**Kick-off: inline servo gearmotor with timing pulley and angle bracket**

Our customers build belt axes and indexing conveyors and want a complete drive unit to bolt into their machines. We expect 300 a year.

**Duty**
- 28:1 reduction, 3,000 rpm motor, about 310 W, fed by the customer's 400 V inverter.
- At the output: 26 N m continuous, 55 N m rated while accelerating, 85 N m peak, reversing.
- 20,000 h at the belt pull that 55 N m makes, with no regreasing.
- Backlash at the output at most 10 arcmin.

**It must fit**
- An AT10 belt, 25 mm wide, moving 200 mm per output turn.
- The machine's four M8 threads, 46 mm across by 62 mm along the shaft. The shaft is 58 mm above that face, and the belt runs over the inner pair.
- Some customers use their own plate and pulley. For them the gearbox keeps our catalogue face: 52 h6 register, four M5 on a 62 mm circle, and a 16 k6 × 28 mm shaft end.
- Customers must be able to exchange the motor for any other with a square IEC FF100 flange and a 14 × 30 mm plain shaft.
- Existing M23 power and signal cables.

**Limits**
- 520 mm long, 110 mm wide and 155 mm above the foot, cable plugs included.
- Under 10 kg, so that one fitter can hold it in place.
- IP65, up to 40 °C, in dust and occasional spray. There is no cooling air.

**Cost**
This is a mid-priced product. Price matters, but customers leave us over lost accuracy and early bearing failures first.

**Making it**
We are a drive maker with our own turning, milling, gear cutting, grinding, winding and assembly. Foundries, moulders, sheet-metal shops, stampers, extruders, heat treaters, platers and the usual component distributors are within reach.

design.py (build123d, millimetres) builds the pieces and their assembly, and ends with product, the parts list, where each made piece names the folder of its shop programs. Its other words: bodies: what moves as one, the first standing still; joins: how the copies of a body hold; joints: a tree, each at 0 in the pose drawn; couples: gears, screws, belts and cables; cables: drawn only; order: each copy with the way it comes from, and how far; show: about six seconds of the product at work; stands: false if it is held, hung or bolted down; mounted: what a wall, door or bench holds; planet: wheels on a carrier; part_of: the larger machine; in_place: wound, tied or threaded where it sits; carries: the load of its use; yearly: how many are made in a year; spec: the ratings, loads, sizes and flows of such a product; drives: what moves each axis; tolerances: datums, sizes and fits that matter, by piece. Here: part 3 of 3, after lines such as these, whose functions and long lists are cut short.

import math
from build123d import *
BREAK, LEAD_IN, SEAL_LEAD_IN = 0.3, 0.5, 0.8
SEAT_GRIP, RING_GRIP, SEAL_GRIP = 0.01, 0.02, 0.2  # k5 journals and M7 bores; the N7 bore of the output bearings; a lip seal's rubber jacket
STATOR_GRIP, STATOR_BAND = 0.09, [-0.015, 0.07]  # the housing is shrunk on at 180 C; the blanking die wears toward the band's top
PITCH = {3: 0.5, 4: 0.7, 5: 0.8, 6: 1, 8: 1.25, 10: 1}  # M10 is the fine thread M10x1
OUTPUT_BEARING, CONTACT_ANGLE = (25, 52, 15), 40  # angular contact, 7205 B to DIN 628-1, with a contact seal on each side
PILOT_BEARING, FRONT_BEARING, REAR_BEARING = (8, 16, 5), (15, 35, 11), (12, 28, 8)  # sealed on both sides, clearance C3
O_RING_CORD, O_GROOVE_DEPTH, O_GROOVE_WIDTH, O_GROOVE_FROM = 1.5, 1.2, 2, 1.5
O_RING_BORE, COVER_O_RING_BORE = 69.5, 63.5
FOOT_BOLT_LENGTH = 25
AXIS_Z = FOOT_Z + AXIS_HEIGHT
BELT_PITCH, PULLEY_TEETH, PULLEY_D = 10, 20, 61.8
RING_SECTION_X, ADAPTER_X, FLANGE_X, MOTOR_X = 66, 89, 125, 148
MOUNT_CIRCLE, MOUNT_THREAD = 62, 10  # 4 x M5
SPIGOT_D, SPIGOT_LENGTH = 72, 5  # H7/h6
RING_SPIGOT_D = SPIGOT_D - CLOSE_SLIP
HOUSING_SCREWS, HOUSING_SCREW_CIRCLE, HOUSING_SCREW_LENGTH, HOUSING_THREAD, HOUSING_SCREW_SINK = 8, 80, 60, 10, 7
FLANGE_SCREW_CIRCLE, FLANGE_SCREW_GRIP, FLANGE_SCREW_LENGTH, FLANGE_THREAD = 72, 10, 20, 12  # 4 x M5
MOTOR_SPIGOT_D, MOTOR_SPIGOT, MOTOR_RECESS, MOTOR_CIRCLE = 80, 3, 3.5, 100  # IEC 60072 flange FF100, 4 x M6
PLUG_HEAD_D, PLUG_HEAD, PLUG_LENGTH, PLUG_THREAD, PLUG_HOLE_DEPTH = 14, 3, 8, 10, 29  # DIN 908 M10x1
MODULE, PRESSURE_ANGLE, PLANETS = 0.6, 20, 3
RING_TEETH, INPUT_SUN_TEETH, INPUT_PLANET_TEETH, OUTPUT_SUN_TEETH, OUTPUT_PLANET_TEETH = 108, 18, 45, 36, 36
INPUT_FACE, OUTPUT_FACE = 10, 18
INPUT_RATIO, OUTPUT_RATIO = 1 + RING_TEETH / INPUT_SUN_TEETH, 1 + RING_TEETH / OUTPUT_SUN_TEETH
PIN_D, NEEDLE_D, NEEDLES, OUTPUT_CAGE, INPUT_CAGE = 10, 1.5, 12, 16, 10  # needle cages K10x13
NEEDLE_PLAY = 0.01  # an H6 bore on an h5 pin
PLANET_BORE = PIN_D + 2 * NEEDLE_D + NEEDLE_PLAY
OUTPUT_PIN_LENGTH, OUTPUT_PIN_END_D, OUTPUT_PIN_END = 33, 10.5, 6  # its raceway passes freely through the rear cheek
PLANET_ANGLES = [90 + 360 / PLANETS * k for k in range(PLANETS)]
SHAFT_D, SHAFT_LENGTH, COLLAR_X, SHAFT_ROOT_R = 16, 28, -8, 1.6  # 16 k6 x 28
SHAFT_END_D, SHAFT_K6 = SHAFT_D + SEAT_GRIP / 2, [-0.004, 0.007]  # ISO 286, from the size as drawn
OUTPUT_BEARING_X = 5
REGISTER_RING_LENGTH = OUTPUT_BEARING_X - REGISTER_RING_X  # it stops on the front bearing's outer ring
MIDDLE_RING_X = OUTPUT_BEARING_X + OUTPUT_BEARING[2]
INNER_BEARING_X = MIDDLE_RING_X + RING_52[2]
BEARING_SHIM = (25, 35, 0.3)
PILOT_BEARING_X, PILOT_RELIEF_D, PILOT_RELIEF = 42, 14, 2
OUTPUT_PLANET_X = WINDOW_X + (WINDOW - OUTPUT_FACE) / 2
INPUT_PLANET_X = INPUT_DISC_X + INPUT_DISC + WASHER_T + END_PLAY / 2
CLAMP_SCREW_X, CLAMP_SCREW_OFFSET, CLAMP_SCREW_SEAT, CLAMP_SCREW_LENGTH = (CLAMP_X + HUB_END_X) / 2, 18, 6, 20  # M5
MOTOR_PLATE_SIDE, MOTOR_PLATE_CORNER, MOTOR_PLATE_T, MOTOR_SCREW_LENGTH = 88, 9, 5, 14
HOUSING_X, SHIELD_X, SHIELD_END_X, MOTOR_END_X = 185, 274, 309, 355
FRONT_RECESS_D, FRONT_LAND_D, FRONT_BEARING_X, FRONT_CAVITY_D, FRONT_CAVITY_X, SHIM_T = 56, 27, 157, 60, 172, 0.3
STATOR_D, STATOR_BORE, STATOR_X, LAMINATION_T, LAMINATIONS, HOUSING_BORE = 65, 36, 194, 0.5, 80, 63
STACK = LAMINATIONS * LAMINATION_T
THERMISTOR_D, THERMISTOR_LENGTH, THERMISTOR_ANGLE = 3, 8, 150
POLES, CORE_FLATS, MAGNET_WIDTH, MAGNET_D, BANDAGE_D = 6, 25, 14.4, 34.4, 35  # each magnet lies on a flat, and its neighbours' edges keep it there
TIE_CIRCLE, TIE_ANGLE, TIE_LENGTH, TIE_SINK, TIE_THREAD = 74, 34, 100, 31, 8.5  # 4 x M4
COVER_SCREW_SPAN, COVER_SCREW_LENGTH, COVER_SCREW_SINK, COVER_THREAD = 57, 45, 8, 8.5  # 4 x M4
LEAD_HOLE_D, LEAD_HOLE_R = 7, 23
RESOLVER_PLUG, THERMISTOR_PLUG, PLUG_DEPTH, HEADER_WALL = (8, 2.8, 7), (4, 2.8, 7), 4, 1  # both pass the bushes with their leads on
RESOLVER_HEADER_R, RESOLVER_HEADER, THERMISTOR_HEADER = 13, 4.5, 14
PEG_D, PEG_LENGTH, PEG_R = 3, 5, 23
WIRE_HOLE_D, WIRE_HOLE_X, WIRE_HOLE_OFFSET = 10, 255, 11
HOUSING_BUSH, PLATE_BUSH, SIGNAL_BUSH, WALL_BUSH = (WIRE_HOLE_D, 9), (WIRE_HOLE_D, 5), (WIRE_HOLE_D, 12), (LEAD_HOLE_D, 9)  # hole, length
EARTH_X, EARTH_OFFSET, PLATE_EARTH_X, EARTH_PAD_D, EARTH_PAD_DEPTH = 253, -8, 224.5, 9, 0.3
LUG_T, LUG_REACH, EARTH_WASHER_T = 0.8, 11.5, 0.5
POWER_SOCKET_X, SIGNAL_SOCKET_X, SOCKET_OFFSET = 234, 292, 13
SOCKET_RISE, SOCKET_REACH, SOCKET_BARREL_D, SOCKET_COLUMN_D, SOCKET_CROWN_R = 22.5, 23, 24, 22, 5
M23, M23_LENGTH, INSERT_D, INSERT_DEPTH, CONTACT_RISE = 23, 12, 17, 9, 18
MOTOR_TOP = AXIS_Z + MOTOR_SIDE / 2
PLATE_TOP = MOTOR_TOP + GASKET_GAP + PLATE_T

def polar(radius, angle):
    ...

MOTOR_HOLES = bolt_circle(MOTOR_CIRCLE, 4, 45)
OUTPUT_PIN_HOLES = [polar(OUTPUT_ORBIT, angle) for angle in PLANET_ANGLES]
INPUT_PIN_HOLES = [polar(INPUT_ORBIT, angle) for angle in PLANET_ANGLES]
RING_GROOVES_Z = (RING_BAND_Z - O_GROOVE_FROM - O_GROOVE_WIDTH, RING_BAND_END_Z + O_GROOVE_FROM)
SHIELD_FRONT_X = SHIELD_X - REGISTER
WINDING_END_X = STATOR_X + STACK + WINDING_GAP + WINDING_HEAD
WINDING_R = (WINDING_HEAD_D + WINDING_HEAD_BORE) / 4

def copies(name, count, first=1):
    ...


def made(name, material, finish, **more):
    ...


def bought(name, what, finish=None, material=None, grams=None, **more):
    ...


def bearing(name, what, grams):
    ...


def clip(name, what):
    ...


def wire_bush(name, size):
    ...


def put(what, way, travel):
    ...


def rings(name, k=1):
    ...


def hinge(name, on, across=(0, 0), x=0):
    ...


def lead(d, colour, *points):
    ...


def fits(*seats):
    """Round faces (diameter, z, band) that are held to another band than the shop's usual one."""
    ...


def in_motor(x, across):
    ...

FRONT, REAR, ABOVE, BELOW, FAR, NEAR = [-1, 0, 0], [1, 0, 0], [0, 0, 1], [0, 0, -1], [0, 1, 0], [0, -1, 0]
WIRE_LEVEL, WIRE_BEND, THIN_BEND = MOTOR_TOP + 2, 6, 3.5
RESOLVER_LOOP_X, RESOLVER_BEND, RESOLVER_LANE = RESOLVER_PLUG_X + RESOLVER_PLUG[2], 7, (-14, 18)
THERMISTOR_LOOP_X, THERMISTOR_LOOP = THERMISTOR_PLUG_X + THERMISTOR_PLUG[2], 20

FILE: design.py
ALLOY, GEAR_STEEL, ALUMINIUM, BLACK = "alloy steel 42CrMo4", "case-hardening steel 16MnCr5", "aluminium 6061-T6", "black paint"
SOCKET_THREADS = [{"male": True, "d": M23, "pitch": 1, "from": [-SOCKET_REACH, 0, SOCKET_RISE], "to": [-SOCKET_REACH - M23_LENGTH, 0, SOCKET_RISE]}]
PLUG_THREADS = [{"male": False, "d": M23, "pitch": 1, "from": [0, 0, 0], "to": [0, 0, -M23_LENGTH - LEAD_IN]}]
SEAT_N7 = [RING_GRIP - 0.039, RING_GRIP - 0.009]  # ISO 286, from the size as drawn
RACEWAY_H6 = [-NEEDLE_PLAY, round(0.011 - NEEDLE_PLAY, 3)]
RATIO = INPUT_RATIO * OUTPUT_RATIO
MOTOR_TORQUE, MOTOR_RPM, GEARBOX_RATED, GEARBOX_PEAK = 1, 3000, 55, 85
INPUT_DRAG, GEAR_EFFICIENCY = 0.035, 0.96  # N m of the input seal and bearing; both stages together
BELT_PULL = round(2000 * math.pi * GEARBOX_RATED / (BELT_PITCH * PULLEY_TEETH), -1)
RATED_TORQUE = round((MOTOR_TORQUE - INPUT_DRAG) * RATIO * GEAR_EFFICIENCY)

product = {
    "name": "Inline servo gearmotor 28:1 with timing pulley and angle bracket",
    "yearly": 300,
    "pieces": {
        **made("Bracket", "mild steel S235", "#45403e paint"),
        **made("Pulley", ALUMINIUM, "aluminium", set=True),
        **made("Belt flange", ALUMINIUM, "aluminium"),
        **made("Output housing", ALUMINIUM, BLACK),
        **made("Register ring", ALUMINIUM, "aluminium"),
        **made("Ring section", ALLOY, BLACK),

        **made("Adapter housing", ALUMINIUM, BLACK),
        **made("Adapter flange", ALUMINIUM, BLACK),
        **made("Output shaft", ALLOY, "steel"),
        **made("Output planet", GEAR_STEEL, "steel"),
        **made("Input planet", GEAR_STEEL, "steel"),
        **made("Output pin", "bearing steel 100Cr6", "steel"),
        **made("Input pin", "bearing steel 100Cr6", "steel"),
        **made("Thrust washer", "spring steel", "steel"),
        **made("Output sun", GEAR_STEEL, "steel"),
        **made("Input sun", GEAR_STEEL, "steel"),
        **made("Input carrier", ALLOY, "steel"),
        **made("Clamping hub", ALLOY, "steel"),
        **made("Slit bush", "steel C45", "steel"),
        **made("Front flange", ALUMINIUM, BLACK),
        **made("Motor housing", "aluminium 6063-T6", BLACK),
        **made("Lamination", "electrical steel M400-50A", "steel"),
        **made("Motor shaft", "steel C45", "steel"),
        **made("Rotor core", "steel C45", "steel"),
        **made("Rear shield", ALUMINIUM, BLACK),
        **made("Rear cover", ALUMINIUM, BLACK),
        **made("Connector plate", ALUMINIUM, BLACK),
        **made("Plate gasket", "foam", "black rubber"),  # closed-cell silicone sponge
        **bearing("Output bearing", f"sealed angular contact ball bearing 7205-B-2RS, 25x52x15, {CONTACT_ANGLE} degrees", 128),
        **bearing("Pilot bearing", "BEARING 688", 4),
        **bearing("Input bearing", "open deep groove ball bearing 17x35x10, clearance C3", 39),
        **bearing("Front bearing", "BEARING 6202", 45),
        **bearing("Rear bearing", "BEARING 6001", 22),
        **bought("Output needle cage", "needle roller bearing K10x13x16", "steel", "bearing steel 100Cr6", 3.5),
        **bought("Input needle cage", "needle roller bearing K10x13x10", "steel", "bearing steel 100Cr6", 2),
        **clip("Output bore ring", "DIN 472 52x2"),
        **clip("Input bore ring", "DIN 472 35x1.5"),
        **clip("Motor bore ring", "DIN 472 35x1.5"),
        **clip("Output shaft ring", "DIN 471 25x1.2"),
        **clip("Hub ring", "DIN 471 17x1"),
        **clip("Motor shaft ring", "DIN 471 15x1"),
        **bought("Output bearing shim", f"shim ring DIN 988 25x35x{BEARING_SHIM[2]}", "steel", "spring steel"),
        **bought("Shim", "shim ring DIN 988 25x35x0.3", "steel", "spring steel"),
        **bought("Wave washer", "wave spring washer for a 28 mm bearing, 60 N at 2 mm", "blackened steel", "spring steel", flexible=True),
        **bought("Output seal", "radial shaft seal DIN 3760 AS 25x35x7, greased between its lips", "brown rubber", "rubber FKM", 7),
        **bought("Input seal", "radial shaft seal DIN 3760 A 20x40x7", "brown rubber", "rubber FKM", 11),
        **bought("Motor seal", "radial shaft seal DIN 3760 AS 15x30x7, greased between its lips", "brown rubber", "rubber FKM", 6),
        **bought("O-ring", f"ORING {O_RING_BORE}x{O_RING_CORD}", "black rubber", "rubber NBR"),
        **bought("Cover O-ring", f"ORING {COVER_O_RING_BORE}x{O_RING_CORD}", "black rubber", "rubber NBR"),
        **bought("Locking bush", "keyless locking bush 16x32x24, 8 x M4, 155 N m", "steel", "steel C45", 110),
        **bought("Foot bolt", f"ISO4017 M8x{FOOT_BOLT_LENGTH}", "zinc steel"),
        **bought("Spring washer", "lock washer DIN 7980 M8", "zinc steel", "spring steel"),
        **bought("Mounting screw", "ISO4762 M5x14", "blackened steel"),
        **bought("Housing screw", f"ISO4762 M4x{HOUSING_SCREW_LENGTH}", "blackened steel"),
        **bought("Flange screw", f"ISO4762 M5x{FLANGE_SCREW_LENGTH}", "blackened steel"),
        **bought("Clamp screw", f"ISO4762 M5x{CLAMP_SCREW_LENGTH}", "blackened steel"),
        **bought("Motor screw", f"ISO4762 M6x{MOTOR_SCREW_LENGTH}", "blackened steel"),
        **bought("Tie screw", f"ISO4762 M4x{TIE_LENGTH}", "blackened steel"),
        **bought("Cover screw", f"ISO4762 M4x{COVER_SCREW_LENGTH}", "blackened steel"),
        **bought("Plate screw", "ISO4762 M3x12", "blackened steel"),
        **bought("Socket screw", "ISO4762 M3x8", "blackened steel"),
        **bought("Claw screw", "ISO4762 M3x8", "blackened steel"),
        **bought("Earth screw", "ISO7380 M4x6", "zinc steel"),
        **bought("Access plug", "screw plug DIN 908 M10x1", BLACK, "mild steel S235",
                 threads=[{"male": True, "d": 10, "pitch": PITCH[10], "from": [0, 0, 0], "to": [0, 0, -PLUG_LENGTH]}]),
        **bought("Resolver washer", "ISO7089 M8"),
        **bought("Resolver nut", "ISO7040 M8"),
        **bought("Resolver claw", "servo mounting cleat M3", "steel", "stainless steel 304"),
        **bought("Resolver stator", "frameless resolver size 15, 2 poles, 7 V 7 kHz", "steel", "electrical steel M270-35A", 55),
        **bought("Resolver rotor", "frameless resolver size 15, 2 poles, 7 V 7 kHz", "copper", "electrical steel M270-35A", 25),
        **bought("Resolver plug", "keyed crimp plug, 6 poles, 1 mm pitch, friction lock", "white plastic", "PA6"),
        **bought("Thermistor plug", "keyed crimp plug, 2 poles, 1 mm pitch, friction lock", "white plastic", "PA6"),
        **bought("Thermistor socket", "keyed crimp receptacle with push-in peg, 2 poles, 1 mm pitch", "white plastic", "PA6"),
        # Wire, liners and tape are bought; the coils are wound into the stack, taped and varnished, and drawn as one solid
        **bought("Stator winding", "motor stator winding of enamelled copper wire with slot liners and taped heads, class F, 3 phases, 6 poles, 400 V 1.65 A", "copper", "copper", 250),
        **bought("Thermistor", "PTC thermistor 150 C, DIN 44081", "blue plastic", "PBT-GF30"),
        **bought("Rotor magnet", "NdFeB N38SH loaf magnet 14.4 x 4.65 x 40, R17.2", "nickel", "sintered steel", 18),
        **bought("Rotor bandage", "aramid tape in epoxy", "#c9a23a plastic", "fabric", 2),
        **bought("Earth lug", "ring terminal M4, 1 to 2.5 mm2", "tin", "copper"),
        **bought("Earth washer", "serrated lock washer DIN 6798 A M4", "zinc steel", "spring steel"),
        **wire_bush("Housing", HOUSING_BUSH),
        **wire_bush("Plate", PLATE_BUSH),
        **wire_bush("Shield top", SIGNAL_BUSH),
        **wire_bush("Shield wall", WALL_BUSH),
        **bought("Power socket", "angled M23 power receptacle, 3 + PE, 630 V 20 A, with flange seal", BLACK, "zinc", 65, threads=SOCKET_THREADS),
        **bought("Signal socket", "angled M23 signal receptacle, 12 poles, with flange seal", BLACK, "zinc", 60, threads=SOCKET_THREADS),
        **bought("Power plug", "M23 power plug, 3 + PE, 630 V 20 A", "nickel", "brass C360", 125, threads=PLUG_THREADS),
        **bought("Signal plug", "M23 signal plug, 12 poles", "nickel", "brass C360", 95, threads=PLUG_THREADS),
        **bought("Power cable", "shielded servo cable 4G1.5, cut end", "#12a58e plastic", "PVC", 6),
        **bought("Signal cable", "shielded resolver cable 5 x 2 x 0.25, cut end", "#b9bcbe plastic", "PVC", 4),
        **bought("Nameplate", "self-adhesive polyester label 57 x 30", "#c4c6c6 plastic", "PET"),
        **bought("Warning label", "self-adhesive warning triangle 25", "#e09a1c plastic", "PET"),
    },
    "bodies": {
        "frame": ["Bracket-1"],
        "output": ["Output shaft-1", "Pulley-1", *copies("Belt flange", 2), "Locking bush-1", *copies("Output bearing inner", 2), "Output bearing shim-1", "Output shaft ring-1",
                   *copies("Output pin", 3), *copies("Output needle cage", 3), *copies("Thrust washer", 6), "Pilot bearing outer-1"],
        **{f"output planet {k}": [f"Output planet-{k}"] for k in (1, 2, 3)},
        "input carrier": ["Input carrier-1", "Output sun-1", "Pilot bearing inner-1", *copies("Input pin", 3), *copies("Input needle cage", 3), *copies("Thrust washer", 6, 7)],
        **{f"input planet {k}": [f"Input planet-{k}"] for k in (1, 2, 3)},
        "rotor": ["Motor shaft-1", "Rotor core-1", *copies("Rotor magnet", POLES), "Rotor bandage-1", "Front bearing inner-1", "Rear bearing inner-1", "Motor shaft ring-1",
                  "Resolver rotor-1", "Resolver washer-1", "Resolver nut-1", "Clamping hub-1", "Slit bush-1", "Clamp screw-1", "Input sun-1", "Input bearing inner-1", "Hub ring-1"],
    },
    # The gear room is greased for life. The motor housing's two ends, the cover's face and both faces of the adapter flange are laid in flange
    # sealant, and access plugs and screws are set with sealing thread lock; the two earth screws go in dry.
    # The register ring is pressed in with retaining compound, which seals its seat. None of these is drawn
    "joins": [
        *[[flange, "Pulley-1", "stake"] for flange in copies("Belt flange", 2)],
        ["Locking bush-1", "Output shaft-1", "press"], ["Locking bush-1", "Pulley-1", "press"],
        *[[ring, "Output shaft-1", "press"] for ring in copies("Output bearing inner", 2)],
        *[[ring, "Output housing-1", "press"] for ring in copies("Output bearing outer", 2)],
        ["Register ring-1", "Output housing-1", "press"], ["Output seal-1", "Register ring-1", "press"],
        *[[pin, "Output shaft-1", "press"] for pin in copies("Output pin", 3)],
        *[[pin, "Input carrier-1", "press"] for pin in copies("Input pin", 3)],
        ["Pilot bearing inner-1", "Output sun-1", "press"],
        ["Output sun-1", "Input carrier-1", "press"], ["Input sun-1", "Clamping hub-1", "press"],
        ["Input bearing inner-1", "Clamping hub-1", "press"], ["Input bearing outer-1", "Adapter housing-1", "press"], ["Input seal-1", "Adapter housing-1", "press"],
        ["Clamping hub-1", "Slit bush-1", "clamp"], ["Slit bush-1", "Motor shaft-1", "clamp"],
        ["Front bearing inner-1", "Motor shaft-1", "press"], ["Front bearing outer-1", "Front flange-1", "press"], ["Motor seal-1", "Front flange-1", "press"],
        ["Rear bearing inner-1", "Motor shaft-1", "press"], ["Rotor core-1", "Motor shaft-1", "press"],
        *[[magnet, "Rotor core-1", "glue"] for magnet in copies("Rotor magnet", POLES)],
        ["Rotor bandage-1", "Rotor magnet-1", "glue"],
        # The laminations are stacked on a mandrel with a helical key in one slot, and baked together by their bonding varnish.
        *[[f"Lamination-{k}", f"Lamination-{k + 1}", "glue"] for k in range(1, LAMINATIONS)],
        *[[sheet, "Motor housing-1", "press"] for sheet in copies("Lamination", LAMINATIONS)],
        ["Stator winding-1", "Lamination-1", "glue"], ["Thermistor-1", "Stator winding-1", "glue"],
        ["Housing wire bush-1", "Motor housing-1", "press"], ["Plate wire bush-1", "Connector plate-1", "press"],
        ["Shield top wire bush-1", "Rear shield-1", "press"], ["Shield wall wire bush-1", "Rear shield-1", "press"],
        ["Resolver plug-1", "Resolver stator-1", "press"], ["Thermistor plug-1", "Thermistor socket-1", "press"], ["Thermistor socket-1", "Rear shield-1", "press"],
        ["Power cable-1", "Power plug-1", "crimp"], ["Signal cable-1", "Signal plug-1", "crimp"],
        ["Nameplate-1", "Motor housing-1", "glue"], ["Warning label-1", "Motor housing-1", "glue"],
    ],
    "joints": [
        hinge("output", "frame", x=MIDDLE_RING_X),
        *[hinge(f"output planet {k + 1}", "output", hole, OUTPUT_PLANET_X + OUTPUT_FACE / 2) for k, hole in enumerate(OUTPUT_PIN_HOLES)],
        hinge("input carrier", "output", x=PILOT_BEARING_X + PILOT_BEARING[2] / 2),
        *[hinge(f"input planet {k + 1}", "input carrier", hole, INPUT_PLANET_X + INPUT_FACE / 2) for k, hole in enumerate(INPUT_PIN_HOLES)],
        hinge("rotor", "frame", x=FRONT_BEARING_X + FRONT_BEARING[2] / 2),
    ],
    "couples": [
        *[{"follows": f"output planet {k}", "drive": "output", "ratio": -RING_TEETH / OUTPUT_PLANET_TEETH, "planet": True, "between": [f"Output planet-{k}", "Ring section-1"]} for k in (1, 2, 3)],
        {"follows": "input carrier", "drive": "output", "ratio": OUTPUT_RATIO - 1, "planet": True, "between": ["Output sun-1", "Output planet-1"]},
        *[{"follows": f"input planet {k}", "drive": "output", "ratio": -OUTPUT_RATIO * RING_TEETH / INPUT_PLANET_TEETH, "planet": True, "between": [f"Input planet-{k}", "Ring section-1"]} for k in (1, 2, 3)],
        {"follows": "rotor", "drive": "output", "ratio": RATIO, "planet": True, "between": ["Input sun-1", "Input planet-1"]},
    ],
    # The motor could give 3.8 N m; the inverter's limit of 5.3 A holds it to the 85 N m that the gearbox bears.
    "drives": [{"joint": "output", "by": ["Stator winding-1", "Rotor magnet-1"], "rated": RATED_TORQUE, "peak": GEARBOX_PEAK, "speed": round(MOTOR_RPM * 6 / RATIO), "brake": False}],
    # Power: the cabinet's inverter, 3 x 400 V, 1.65 A at standstill and 5.3 A peak, feeds the winding through the
    # 4G1.5 cable, the 20 A power plug and socket and the leads U, V and W, whose crimp contacts click into the socket's keyed insert.
    # The earth lead runs from the socket to its own screw in the housing, and on to the one in the connector plate.
    # Feedback: the inverter's resolver input, 7 V 7 kHz 50 mA, and its thermistor input, 2.5 V 1 mA, are reached through
    # the 12-pole plug and socket, whose two tails plug into resolver and thermistor lead under the rear cover.
    # Fuses, current limit and stop button are in the cabinet; the button takes the inverter's torque off.
    # The resolver's six wires are drawn as the one sleeve that they run in
    "cables": [
        *[lead(1.8, colour, ((WINDING_END_X, WIRE_HOLE_OFFSET + y, AXIS_Z + 21), REAR),
               ((WIRE_HOLE_X + 1, WIRE_HOLE_OFFSET + y, AXIS_Z + 27), ABOVE), ((WIRE_HOLE_X + 1, WIRE_HOLE_OFFSET + y, WIRE_LEVEL - WIRE_BEND), ABOVE),
               ((WIRE_HOLE_X + 1 - WIRE_BEND, WIRE_HOLE_OFFSET + y, WIRE_LEVEL), FRONT), ((POWER_SOCKET_X + 1 + WIRE_BEND, SOCKET_OFFSET + y, WIRE_LEVEL), FRONT),
               ((POWER_SOCKET_X + 1, SOCKET_OFFSET + y, WIRE_LEVEL + WIRE_BEND), ABOVE), ((POWER_SOCKET_X + 1, SOCKET_OFFSET + y, PLATE_TOP + CONTACT_RISE), ABOVE))
          for colour, y in (("black", -2), ("brown", 0), ("grey", 2))],
        lead(1.8, "#8fb31d", ((EARTH_X - LUG_REACH, EARTH_OFFSET + 0.9, WIRE_LEVEL), FRONT), ((POWER_SOCKET_X - 2, EARTH_OFFSET + 10, WIRE_LEVEL), FAR),
             ((POWER_SOCKET_X - 2, SOCKET_OFFSET - WIRE_BEND, WIRE_LEVEL), FAR), ((POWER_SOCKET_X - 2, SOCKET_OFFSET, WIRE_LEVEL + WIRE_BEND), ABOVE),
             ((POWER_SOCKET_X - 2, SOCKET_OFFSET, PLATE_TOP + CONTACT_RISE), ABOVE)),
        lead(1.8, "#8fb31d", ((EARTH_X - LUG_REACH, EARTH_OFFSET - 0.9, WIRE_LEVEL), FRONT), ((PLATE_EARTH_X - LUG_REACH, EARTH_OFFSET - 0.9, WIRE_LEVEL), FRONT),
             ((PLATE_EARTH_X - 2 * LUG_REACH, (EARTH_OFFSET + SOCKET_OFFSET) / 2, WIRE_LEVEL), FAR), ((PLATE_EARTH_X - LUG_REACH, SOCKET_OFFSET, WIRE_LEVEL), REAR)),
        lead(2.2, "white", (in_motor(RESOLVER_LOOP_X, (0, RESOLVER_HEADER_R)), REAR),
             (in_motor(RESOLVER_LOOP_X + RESOLVER_BEND, (RESOLVER_LANE[0] / 2, (RESOLVER_LANE[1] + RESOLVER_HEADER_R) / 2)), (0, RESOLVER_LANE[0], RESOLVER_LANE[1] - RESOLVER_HEADER_R)),
             (in_motor(RESOLVER_LOOP_X, RESOLVER_LANE), FRONT), (in_motor(SIGNAL_SOCKET_X + RESOLVER_BEND, RESOLVER_LANE), FRONT),
             (in_motor(SIGNAL_SOCKET_X, (RESOLVER_LANE[0], RESOLVER_LANE[1] + RESOLVER_BEND)), ABOVE), ((SIGNAL_SOCKET_X, RESOLVER_LANE[0], MOTOR_TOP + CONTACT_RISE), ABOVE)),
        *[wire for colour, side in (("blue", -0.6), ("red", 0.6)) for wire in (
            lead(1, colour, (in_motor(WINDING_END_X + THERMISTOR_D, polar(WINDING_R + side, THERMISTOR_ANGLE)), REAR),
                 *[(in_motor(x, polar(LEAD_HOLE_R + side, THERMISTOR_ANGLE)), REAR) for x in (SHIELD_FRONT_X, THERMISTOR_LOOP_X)],
                 (in_motor(THERMISTOR_LOOP_X + THERMISTOR_LOOP, polar(PEG_R + side, (THERMISTOR_ANGLE + 90) / 2)), (0, *polar(1, (THERMISTOR_ANGLE - 90) / 2))),
                 (in_motor(THERMISTOR_LOOP_X, (0, PEG_R + side)), FRONT)),
            lead(1, colour, (in_motor(SIGNAL_SOCKET_X + side, (-THERMISTOR_PLUG[0] / 2 - HEADER_WALL, PEG_R - 1)), NEAR),
                 (in_motor(SIGNAL_SOCKET_X + side, (2 + THIN_BEND - SOCKET_OFFSET, PEG_R - 1)), NEAR), (in_motor(SIGNAL_SOCKET_X + side, (2 - SOCKET_OFFSET, PEG_R - 1 + THIN_BEND)), ABOVE),
                 ((SIGNAL_SOCKET_X + side, 2 - SOCKET_OFFSET, MOTOR_TOP + CONTACT_RISE), ABOVE)))],
    ],
    "order": [
        {"group": "output shaft", "steps": [
            {"put": ["Output shaft-1"]},
            *[step for k, angle in enumerate(PLANET_ANGLES, 1) for step in (
                {"group": f"output planet {k}", "steps": [
                    {"put": [f"Output planet-{k}"]}, put(f"Output needle cage-{k}", REAR, 20), put(f"Thrust washer-{k}", FRONT, 5), put(f"Thrust washer-{k + 3}", REAR, 5)]},
                put(f"@output planet {k}", [0, *polar(1, angle)], 30))],
            put(copies("Output pin", 3), REAR, 40)]},
        {"group": "input carrier", "steps": [
            {"put": ["Input carrier-1"]},
            put("Output sun-1", FRONT, 20),
            put(rings("Pilot bearing"), FRONT, 10),
            *[step for k in range(1, PLANETS + 1) for step in (
                {"group": f"input planet {k}", "steps": [
                    {"put": [f"Input pin-{k}"]}, put(f"Thrust washer-{k + 9}", FRONT, 20), put(f"Input needle cage-{k}", FRONT, 20),
                    put(f"Input planet-{k}", FRONT, 20), put(f"Thrust washer-{k + 6}", FRONT, 10)]},
                put(f"@input planet {k}", REAR, 25))]]},
        {"group": "adapter", "steps": [
            {"put": ["Adapter housing-1"]},
            put(rings("Input bearing"), REAR, 35),
            put("Input bore ring-1", REAR, 25),
            put("Input seal-1", REAR, 20),
            {"group": "hub", "steps": [
                {"put": ["Clamping hub-1"]}, put("Input sun-1", FRONT, 25), put("Slit bush-1", REAR, 30), put("Clamp screw-1", ABOVE, 40)]},
            put("@hub", REAR, 55),
            put("Hub ring-1", FRONT, 25)]},
        {"group": "stator", "steps": [
            {"put": ["Lamination-1"]},
            *[put(sheet, REAR, 5) for sheet in copies("Lamination", LAMINATIONS - 1, 2)],
            {"put": ["Stator winding-1"], "in_place": "wound"},
            put("Thermistor-1", REAR, 10)]},
        {"group": "plate", "steps": [
            {"put": ["Connector plate-1"]}, put("Plate wire bush-1", ABOVE, 10), put("Earth washer-2", BELOW, 10), put("Earth lug-2", BELOW, 10), put("Earth screw-2", BELOW, 15)]},
        # The power side is wired while both ends of the housing are open.
        {"group": "housed stator", "steps": [
            {"put": ["Motor housing-1"]},
            put("@stator", FRONT, 85),
            put("Housing wire bush-1", ABOVE, 15),
            put("Earth washer-1", ABOVE, 10),
            put("Earth lug-1", ABOVE, 10),
            put("Earth screw-1", ABOVE, 15),
            put("Plate gasket-1", ABOVE, 10),
            put("@plate", ABOVE, 10),
            put(copies("Plate screw", 4), ABOVE, 20),
            put("Power socket-1", ABOVE, 20),
            put(copies("Socket screw", 4), ABOVE, 45)]},
        # The signal socket comes with its two tails, which drop straight into the open resolver room.
        {"group": "shield", "steps": [
            {"put": ["Rear shield-1"]},
            put("Shield wall wire bush-1", REAR, 40),
            put("Shield top wire bush-1", ABOVE, 20),
            put("Signal socket-1", ABOVE, 20),
            put(copies("Socket screw", 4, 5), ABOVE, 45),
            put("Thermistor socket-1", REAR, 35),
            put("Cover O-ring-1", REAR, 10)]},
        {"group": "rotor", "steps": [
            {"put": ["Motor shaft-1"]},
            put("Rotor core-1", REAR, 145),
            *[put(f"Rotor magnet-{k + 1}", [0, *polar(1, 360 / POLES * k + 90)], 10) for k in range(POLES)],
            {"put": ["Rotor bandage-1"], "in_place": "wound"},
            put(rings("Rear bearing"), REAR, 45)]},
        {"group": "motor", "steps": [
            {"put": ["Front flange-1"]},
            put(rings("Front bearing"), REAR, 30),
            put("Shim-1", REAR, 20),
            put("Motor bore ring-1", REAR, 20),
            put("@rotor", REAR, 70),
            put("Motor shaft ring-1", FRONT, 45),
            put("Motor seal-1", FRONT, 45),
            put("@housed stator", REAR, 170),
            put("Wave washer-1", REAR, 40),
            # The thermistor's lead runs straight through the wall bush as the shield goes on, and is drawn taut from behind.
            put("@shield", REAR, 70),
            put(copies("Tie screw", 4), REAR, 150),
            put("Thermistor plug-1", REAR, 20),
            put(["Resolver stator-1", "Resolver rotor-1"], REAR, 35),
            put("Resolver washer-1", REAR, 15),
            put("Resolver nut-1", REAR, 15),
            put("Resolver plug-1", REAR, 15),
            put(copies("Resolver claw", 3), REAR, 35),
            # A direct current from U to V and W pulls the rotor onto a pole; the resolver is turned until it reads zero, and these screws lock it.
            put(copies("Claw screw", 3), REAR, 40),
            put("Rear cover-1", REAR, 35),
            put(copies("Cover screw", 4), REAR, 60),
            put(["Nameplate-1", "Warning label-1"], NEAR, 10)]},
        {"group": "gearmotor", "steps": [
            {"put": ["Output housing-1"]},
            put("Output bore ring-1", FRONT, 30),
            # The rear bearing is pressed in by its outer ring, back first; then the shaft is pressed home, while a tube through the open nose backs the inner ring.
            put(rings("Output bearing", 2), REAR, 50),
            put("@output shaft", REAR, 115),
            # Carrier and housing stand on a stepped anvil, and one sleeve presses both rings of the front bearing at once, back first.
            put(rings("Output bearing"), FRONT, 60),
            # The shim is 0.05 thicker than the room that the circlip leaves at no end play; a sleeve presses the circlip down until it snaps in.
            put("Output bearing shim-1", FRONT, 50),
            put("Output shaft ring-1", FRONT, 50),
            # A thin sleeve over the shaft end guides the seal's lips onto their track.
            {"group": "register", "steps": [{"put": ["Register ring-1"]}, put("Output seal-1", FRONT, 15)]},
            put("@register", FRONT, 50),
            {"group": "ring", "steps": [{"put": ["Ring section-1"]}, put("O-ring-1", FRONT, 25), put("O-ring-2", REAR, 15)]},
            put("@ring", REAR, 35),
            put("@input carrier", REAR, 60),
            put("@adapter", REAR, 25),
            put(copies("Housing screw", HOUSING_SCREWS), REAR, 90),
            put("Adapter flange-1", REAR, 25),
            put(copies("Flange screw", 4), REAR, 40),
            put("@motor", REAR, 40),
            *[{"put": [screw], "path": [[MOTOR_SCREW_LENGTH, 0, 0], [0, y / 2, z / 2]]} for screw, (y, z) in zip(copies("Motor screw", 4), MOTOR_HOLES)],
            # The clamp screw went in loose; it is tightened now, through a plug hole.
            *[put(f"Access plug-{k + 1}", [0, *polar(1, 90 + 90 * k)], 15) for k in range(4)]]},
        {"put": ["Bracket-1"]},
        put("Spring washer-1", ABOVE, 10),
        put("Foot bolt-1", ABOVE, 30),
        put("@gearmotor", REAR, 45),
        put(copies("Mounting screw", 4), FRONT, 25),
        {"group": "pulley", "steps": [{"put": ["Pulley-1"]}, put("Belt flange-1", FRONT, 15), put("Belt flange-2", REAR, 15)]},
        put("@pulley", FRONT, 35),
        put("Locking bush-1", FRONT, 45),
        *[step for name in ("Power", "Signal") for step in (
            {"group": f"{name} lead", "steps": [{"put": [f"{name} plug-1"]}, put(f"{name} cable-1", FRONT, 30)]},
            put(f"@{name} lead", FRONT, 15))],
    ],
    "show": [
        {"move": {"output": 180}, "seconds": 1.5},
        {"move": {"output": 360}, "seconds": 1.5},
        {"move": {"output": 0}, "seconds": 3},
    ],
    "tolerances": {
        "Output housing": fits(*[(OUTPUT_BEARING[1] - RING_GRIP, x + OUTPUT_BEARING[2] / 2, SEAT_N7) for x in (OUTPUT_BEARING_X, INNER_BEARING_X)],
                               (SPIGOT_D, RING_SECTION_X - SPIGOT_LENGTH, "H7")),
        "Register ring": fits((OUTPUT_BEARING[1], REGISTER_RING_LENGTH / 2, "h5")),  # within the catalogue's h6, and as tight in the N7 bore as a bearing
        "Ring section": fits(*[(RING_SPIGOT_D, z + beside, "js6") for z in RING_GROOVES_Z for beside in (-BREAK, O_GROOVE_WIDTH + BREAK)]),
        "Output shaft": fits((SHAFT_END_D, SHAFT_LENGTH / 2, SHAFT_K6)),
        "Output planet": fits((PLANET_BORE, OUTPUT_FACE / 2, RACEWAY_H6)),
        "Input planet": fits((PLANET_BORE, INPUT_FACE / 2, RACEWAY_H6)),
        "Output pin": fits((PIN_D, OUTPUT_PIN_LENGTH / 2, "h5"), (OUTPUT_PIN_END_D, OUTPUT_PIN_LENGTH - OUTPUT_PIN_END / 2, "h5")),
        "Motor housing": fits((STATOR_D, STATOR_X + STACK / 2 - HOUSING_X, "JS7")),
        "Lamination": fits((STATOR_D + STATOR_GRIP, LAMINATION_T / 2, STATOR_BAND)),
    },
    "stands": False,
    "part_of": "belt-driven machine axis",
    "mounted": ["Bracket-1", "Foot bolt-1"],
    "carries": [{"on": ["Pulley-1"], "newtons": BELT_PULL, "way": FAR}],
    "spec": {
        "grams": 7200,
        "volts": 400, "watts": 310,
        "ip": 65,
        "mates": [["Output housing-1", f"PCD {MOUNT_CIRCLE}"], ["Front flange-1", f"PCD {MOTOR_CIRCLE}"]],
        "loads": [{"joint": "output", "newton_metres": GEARBOX_RATED}],  # the gearbox's rating, which the motor reaches while it accelerates
    },
}
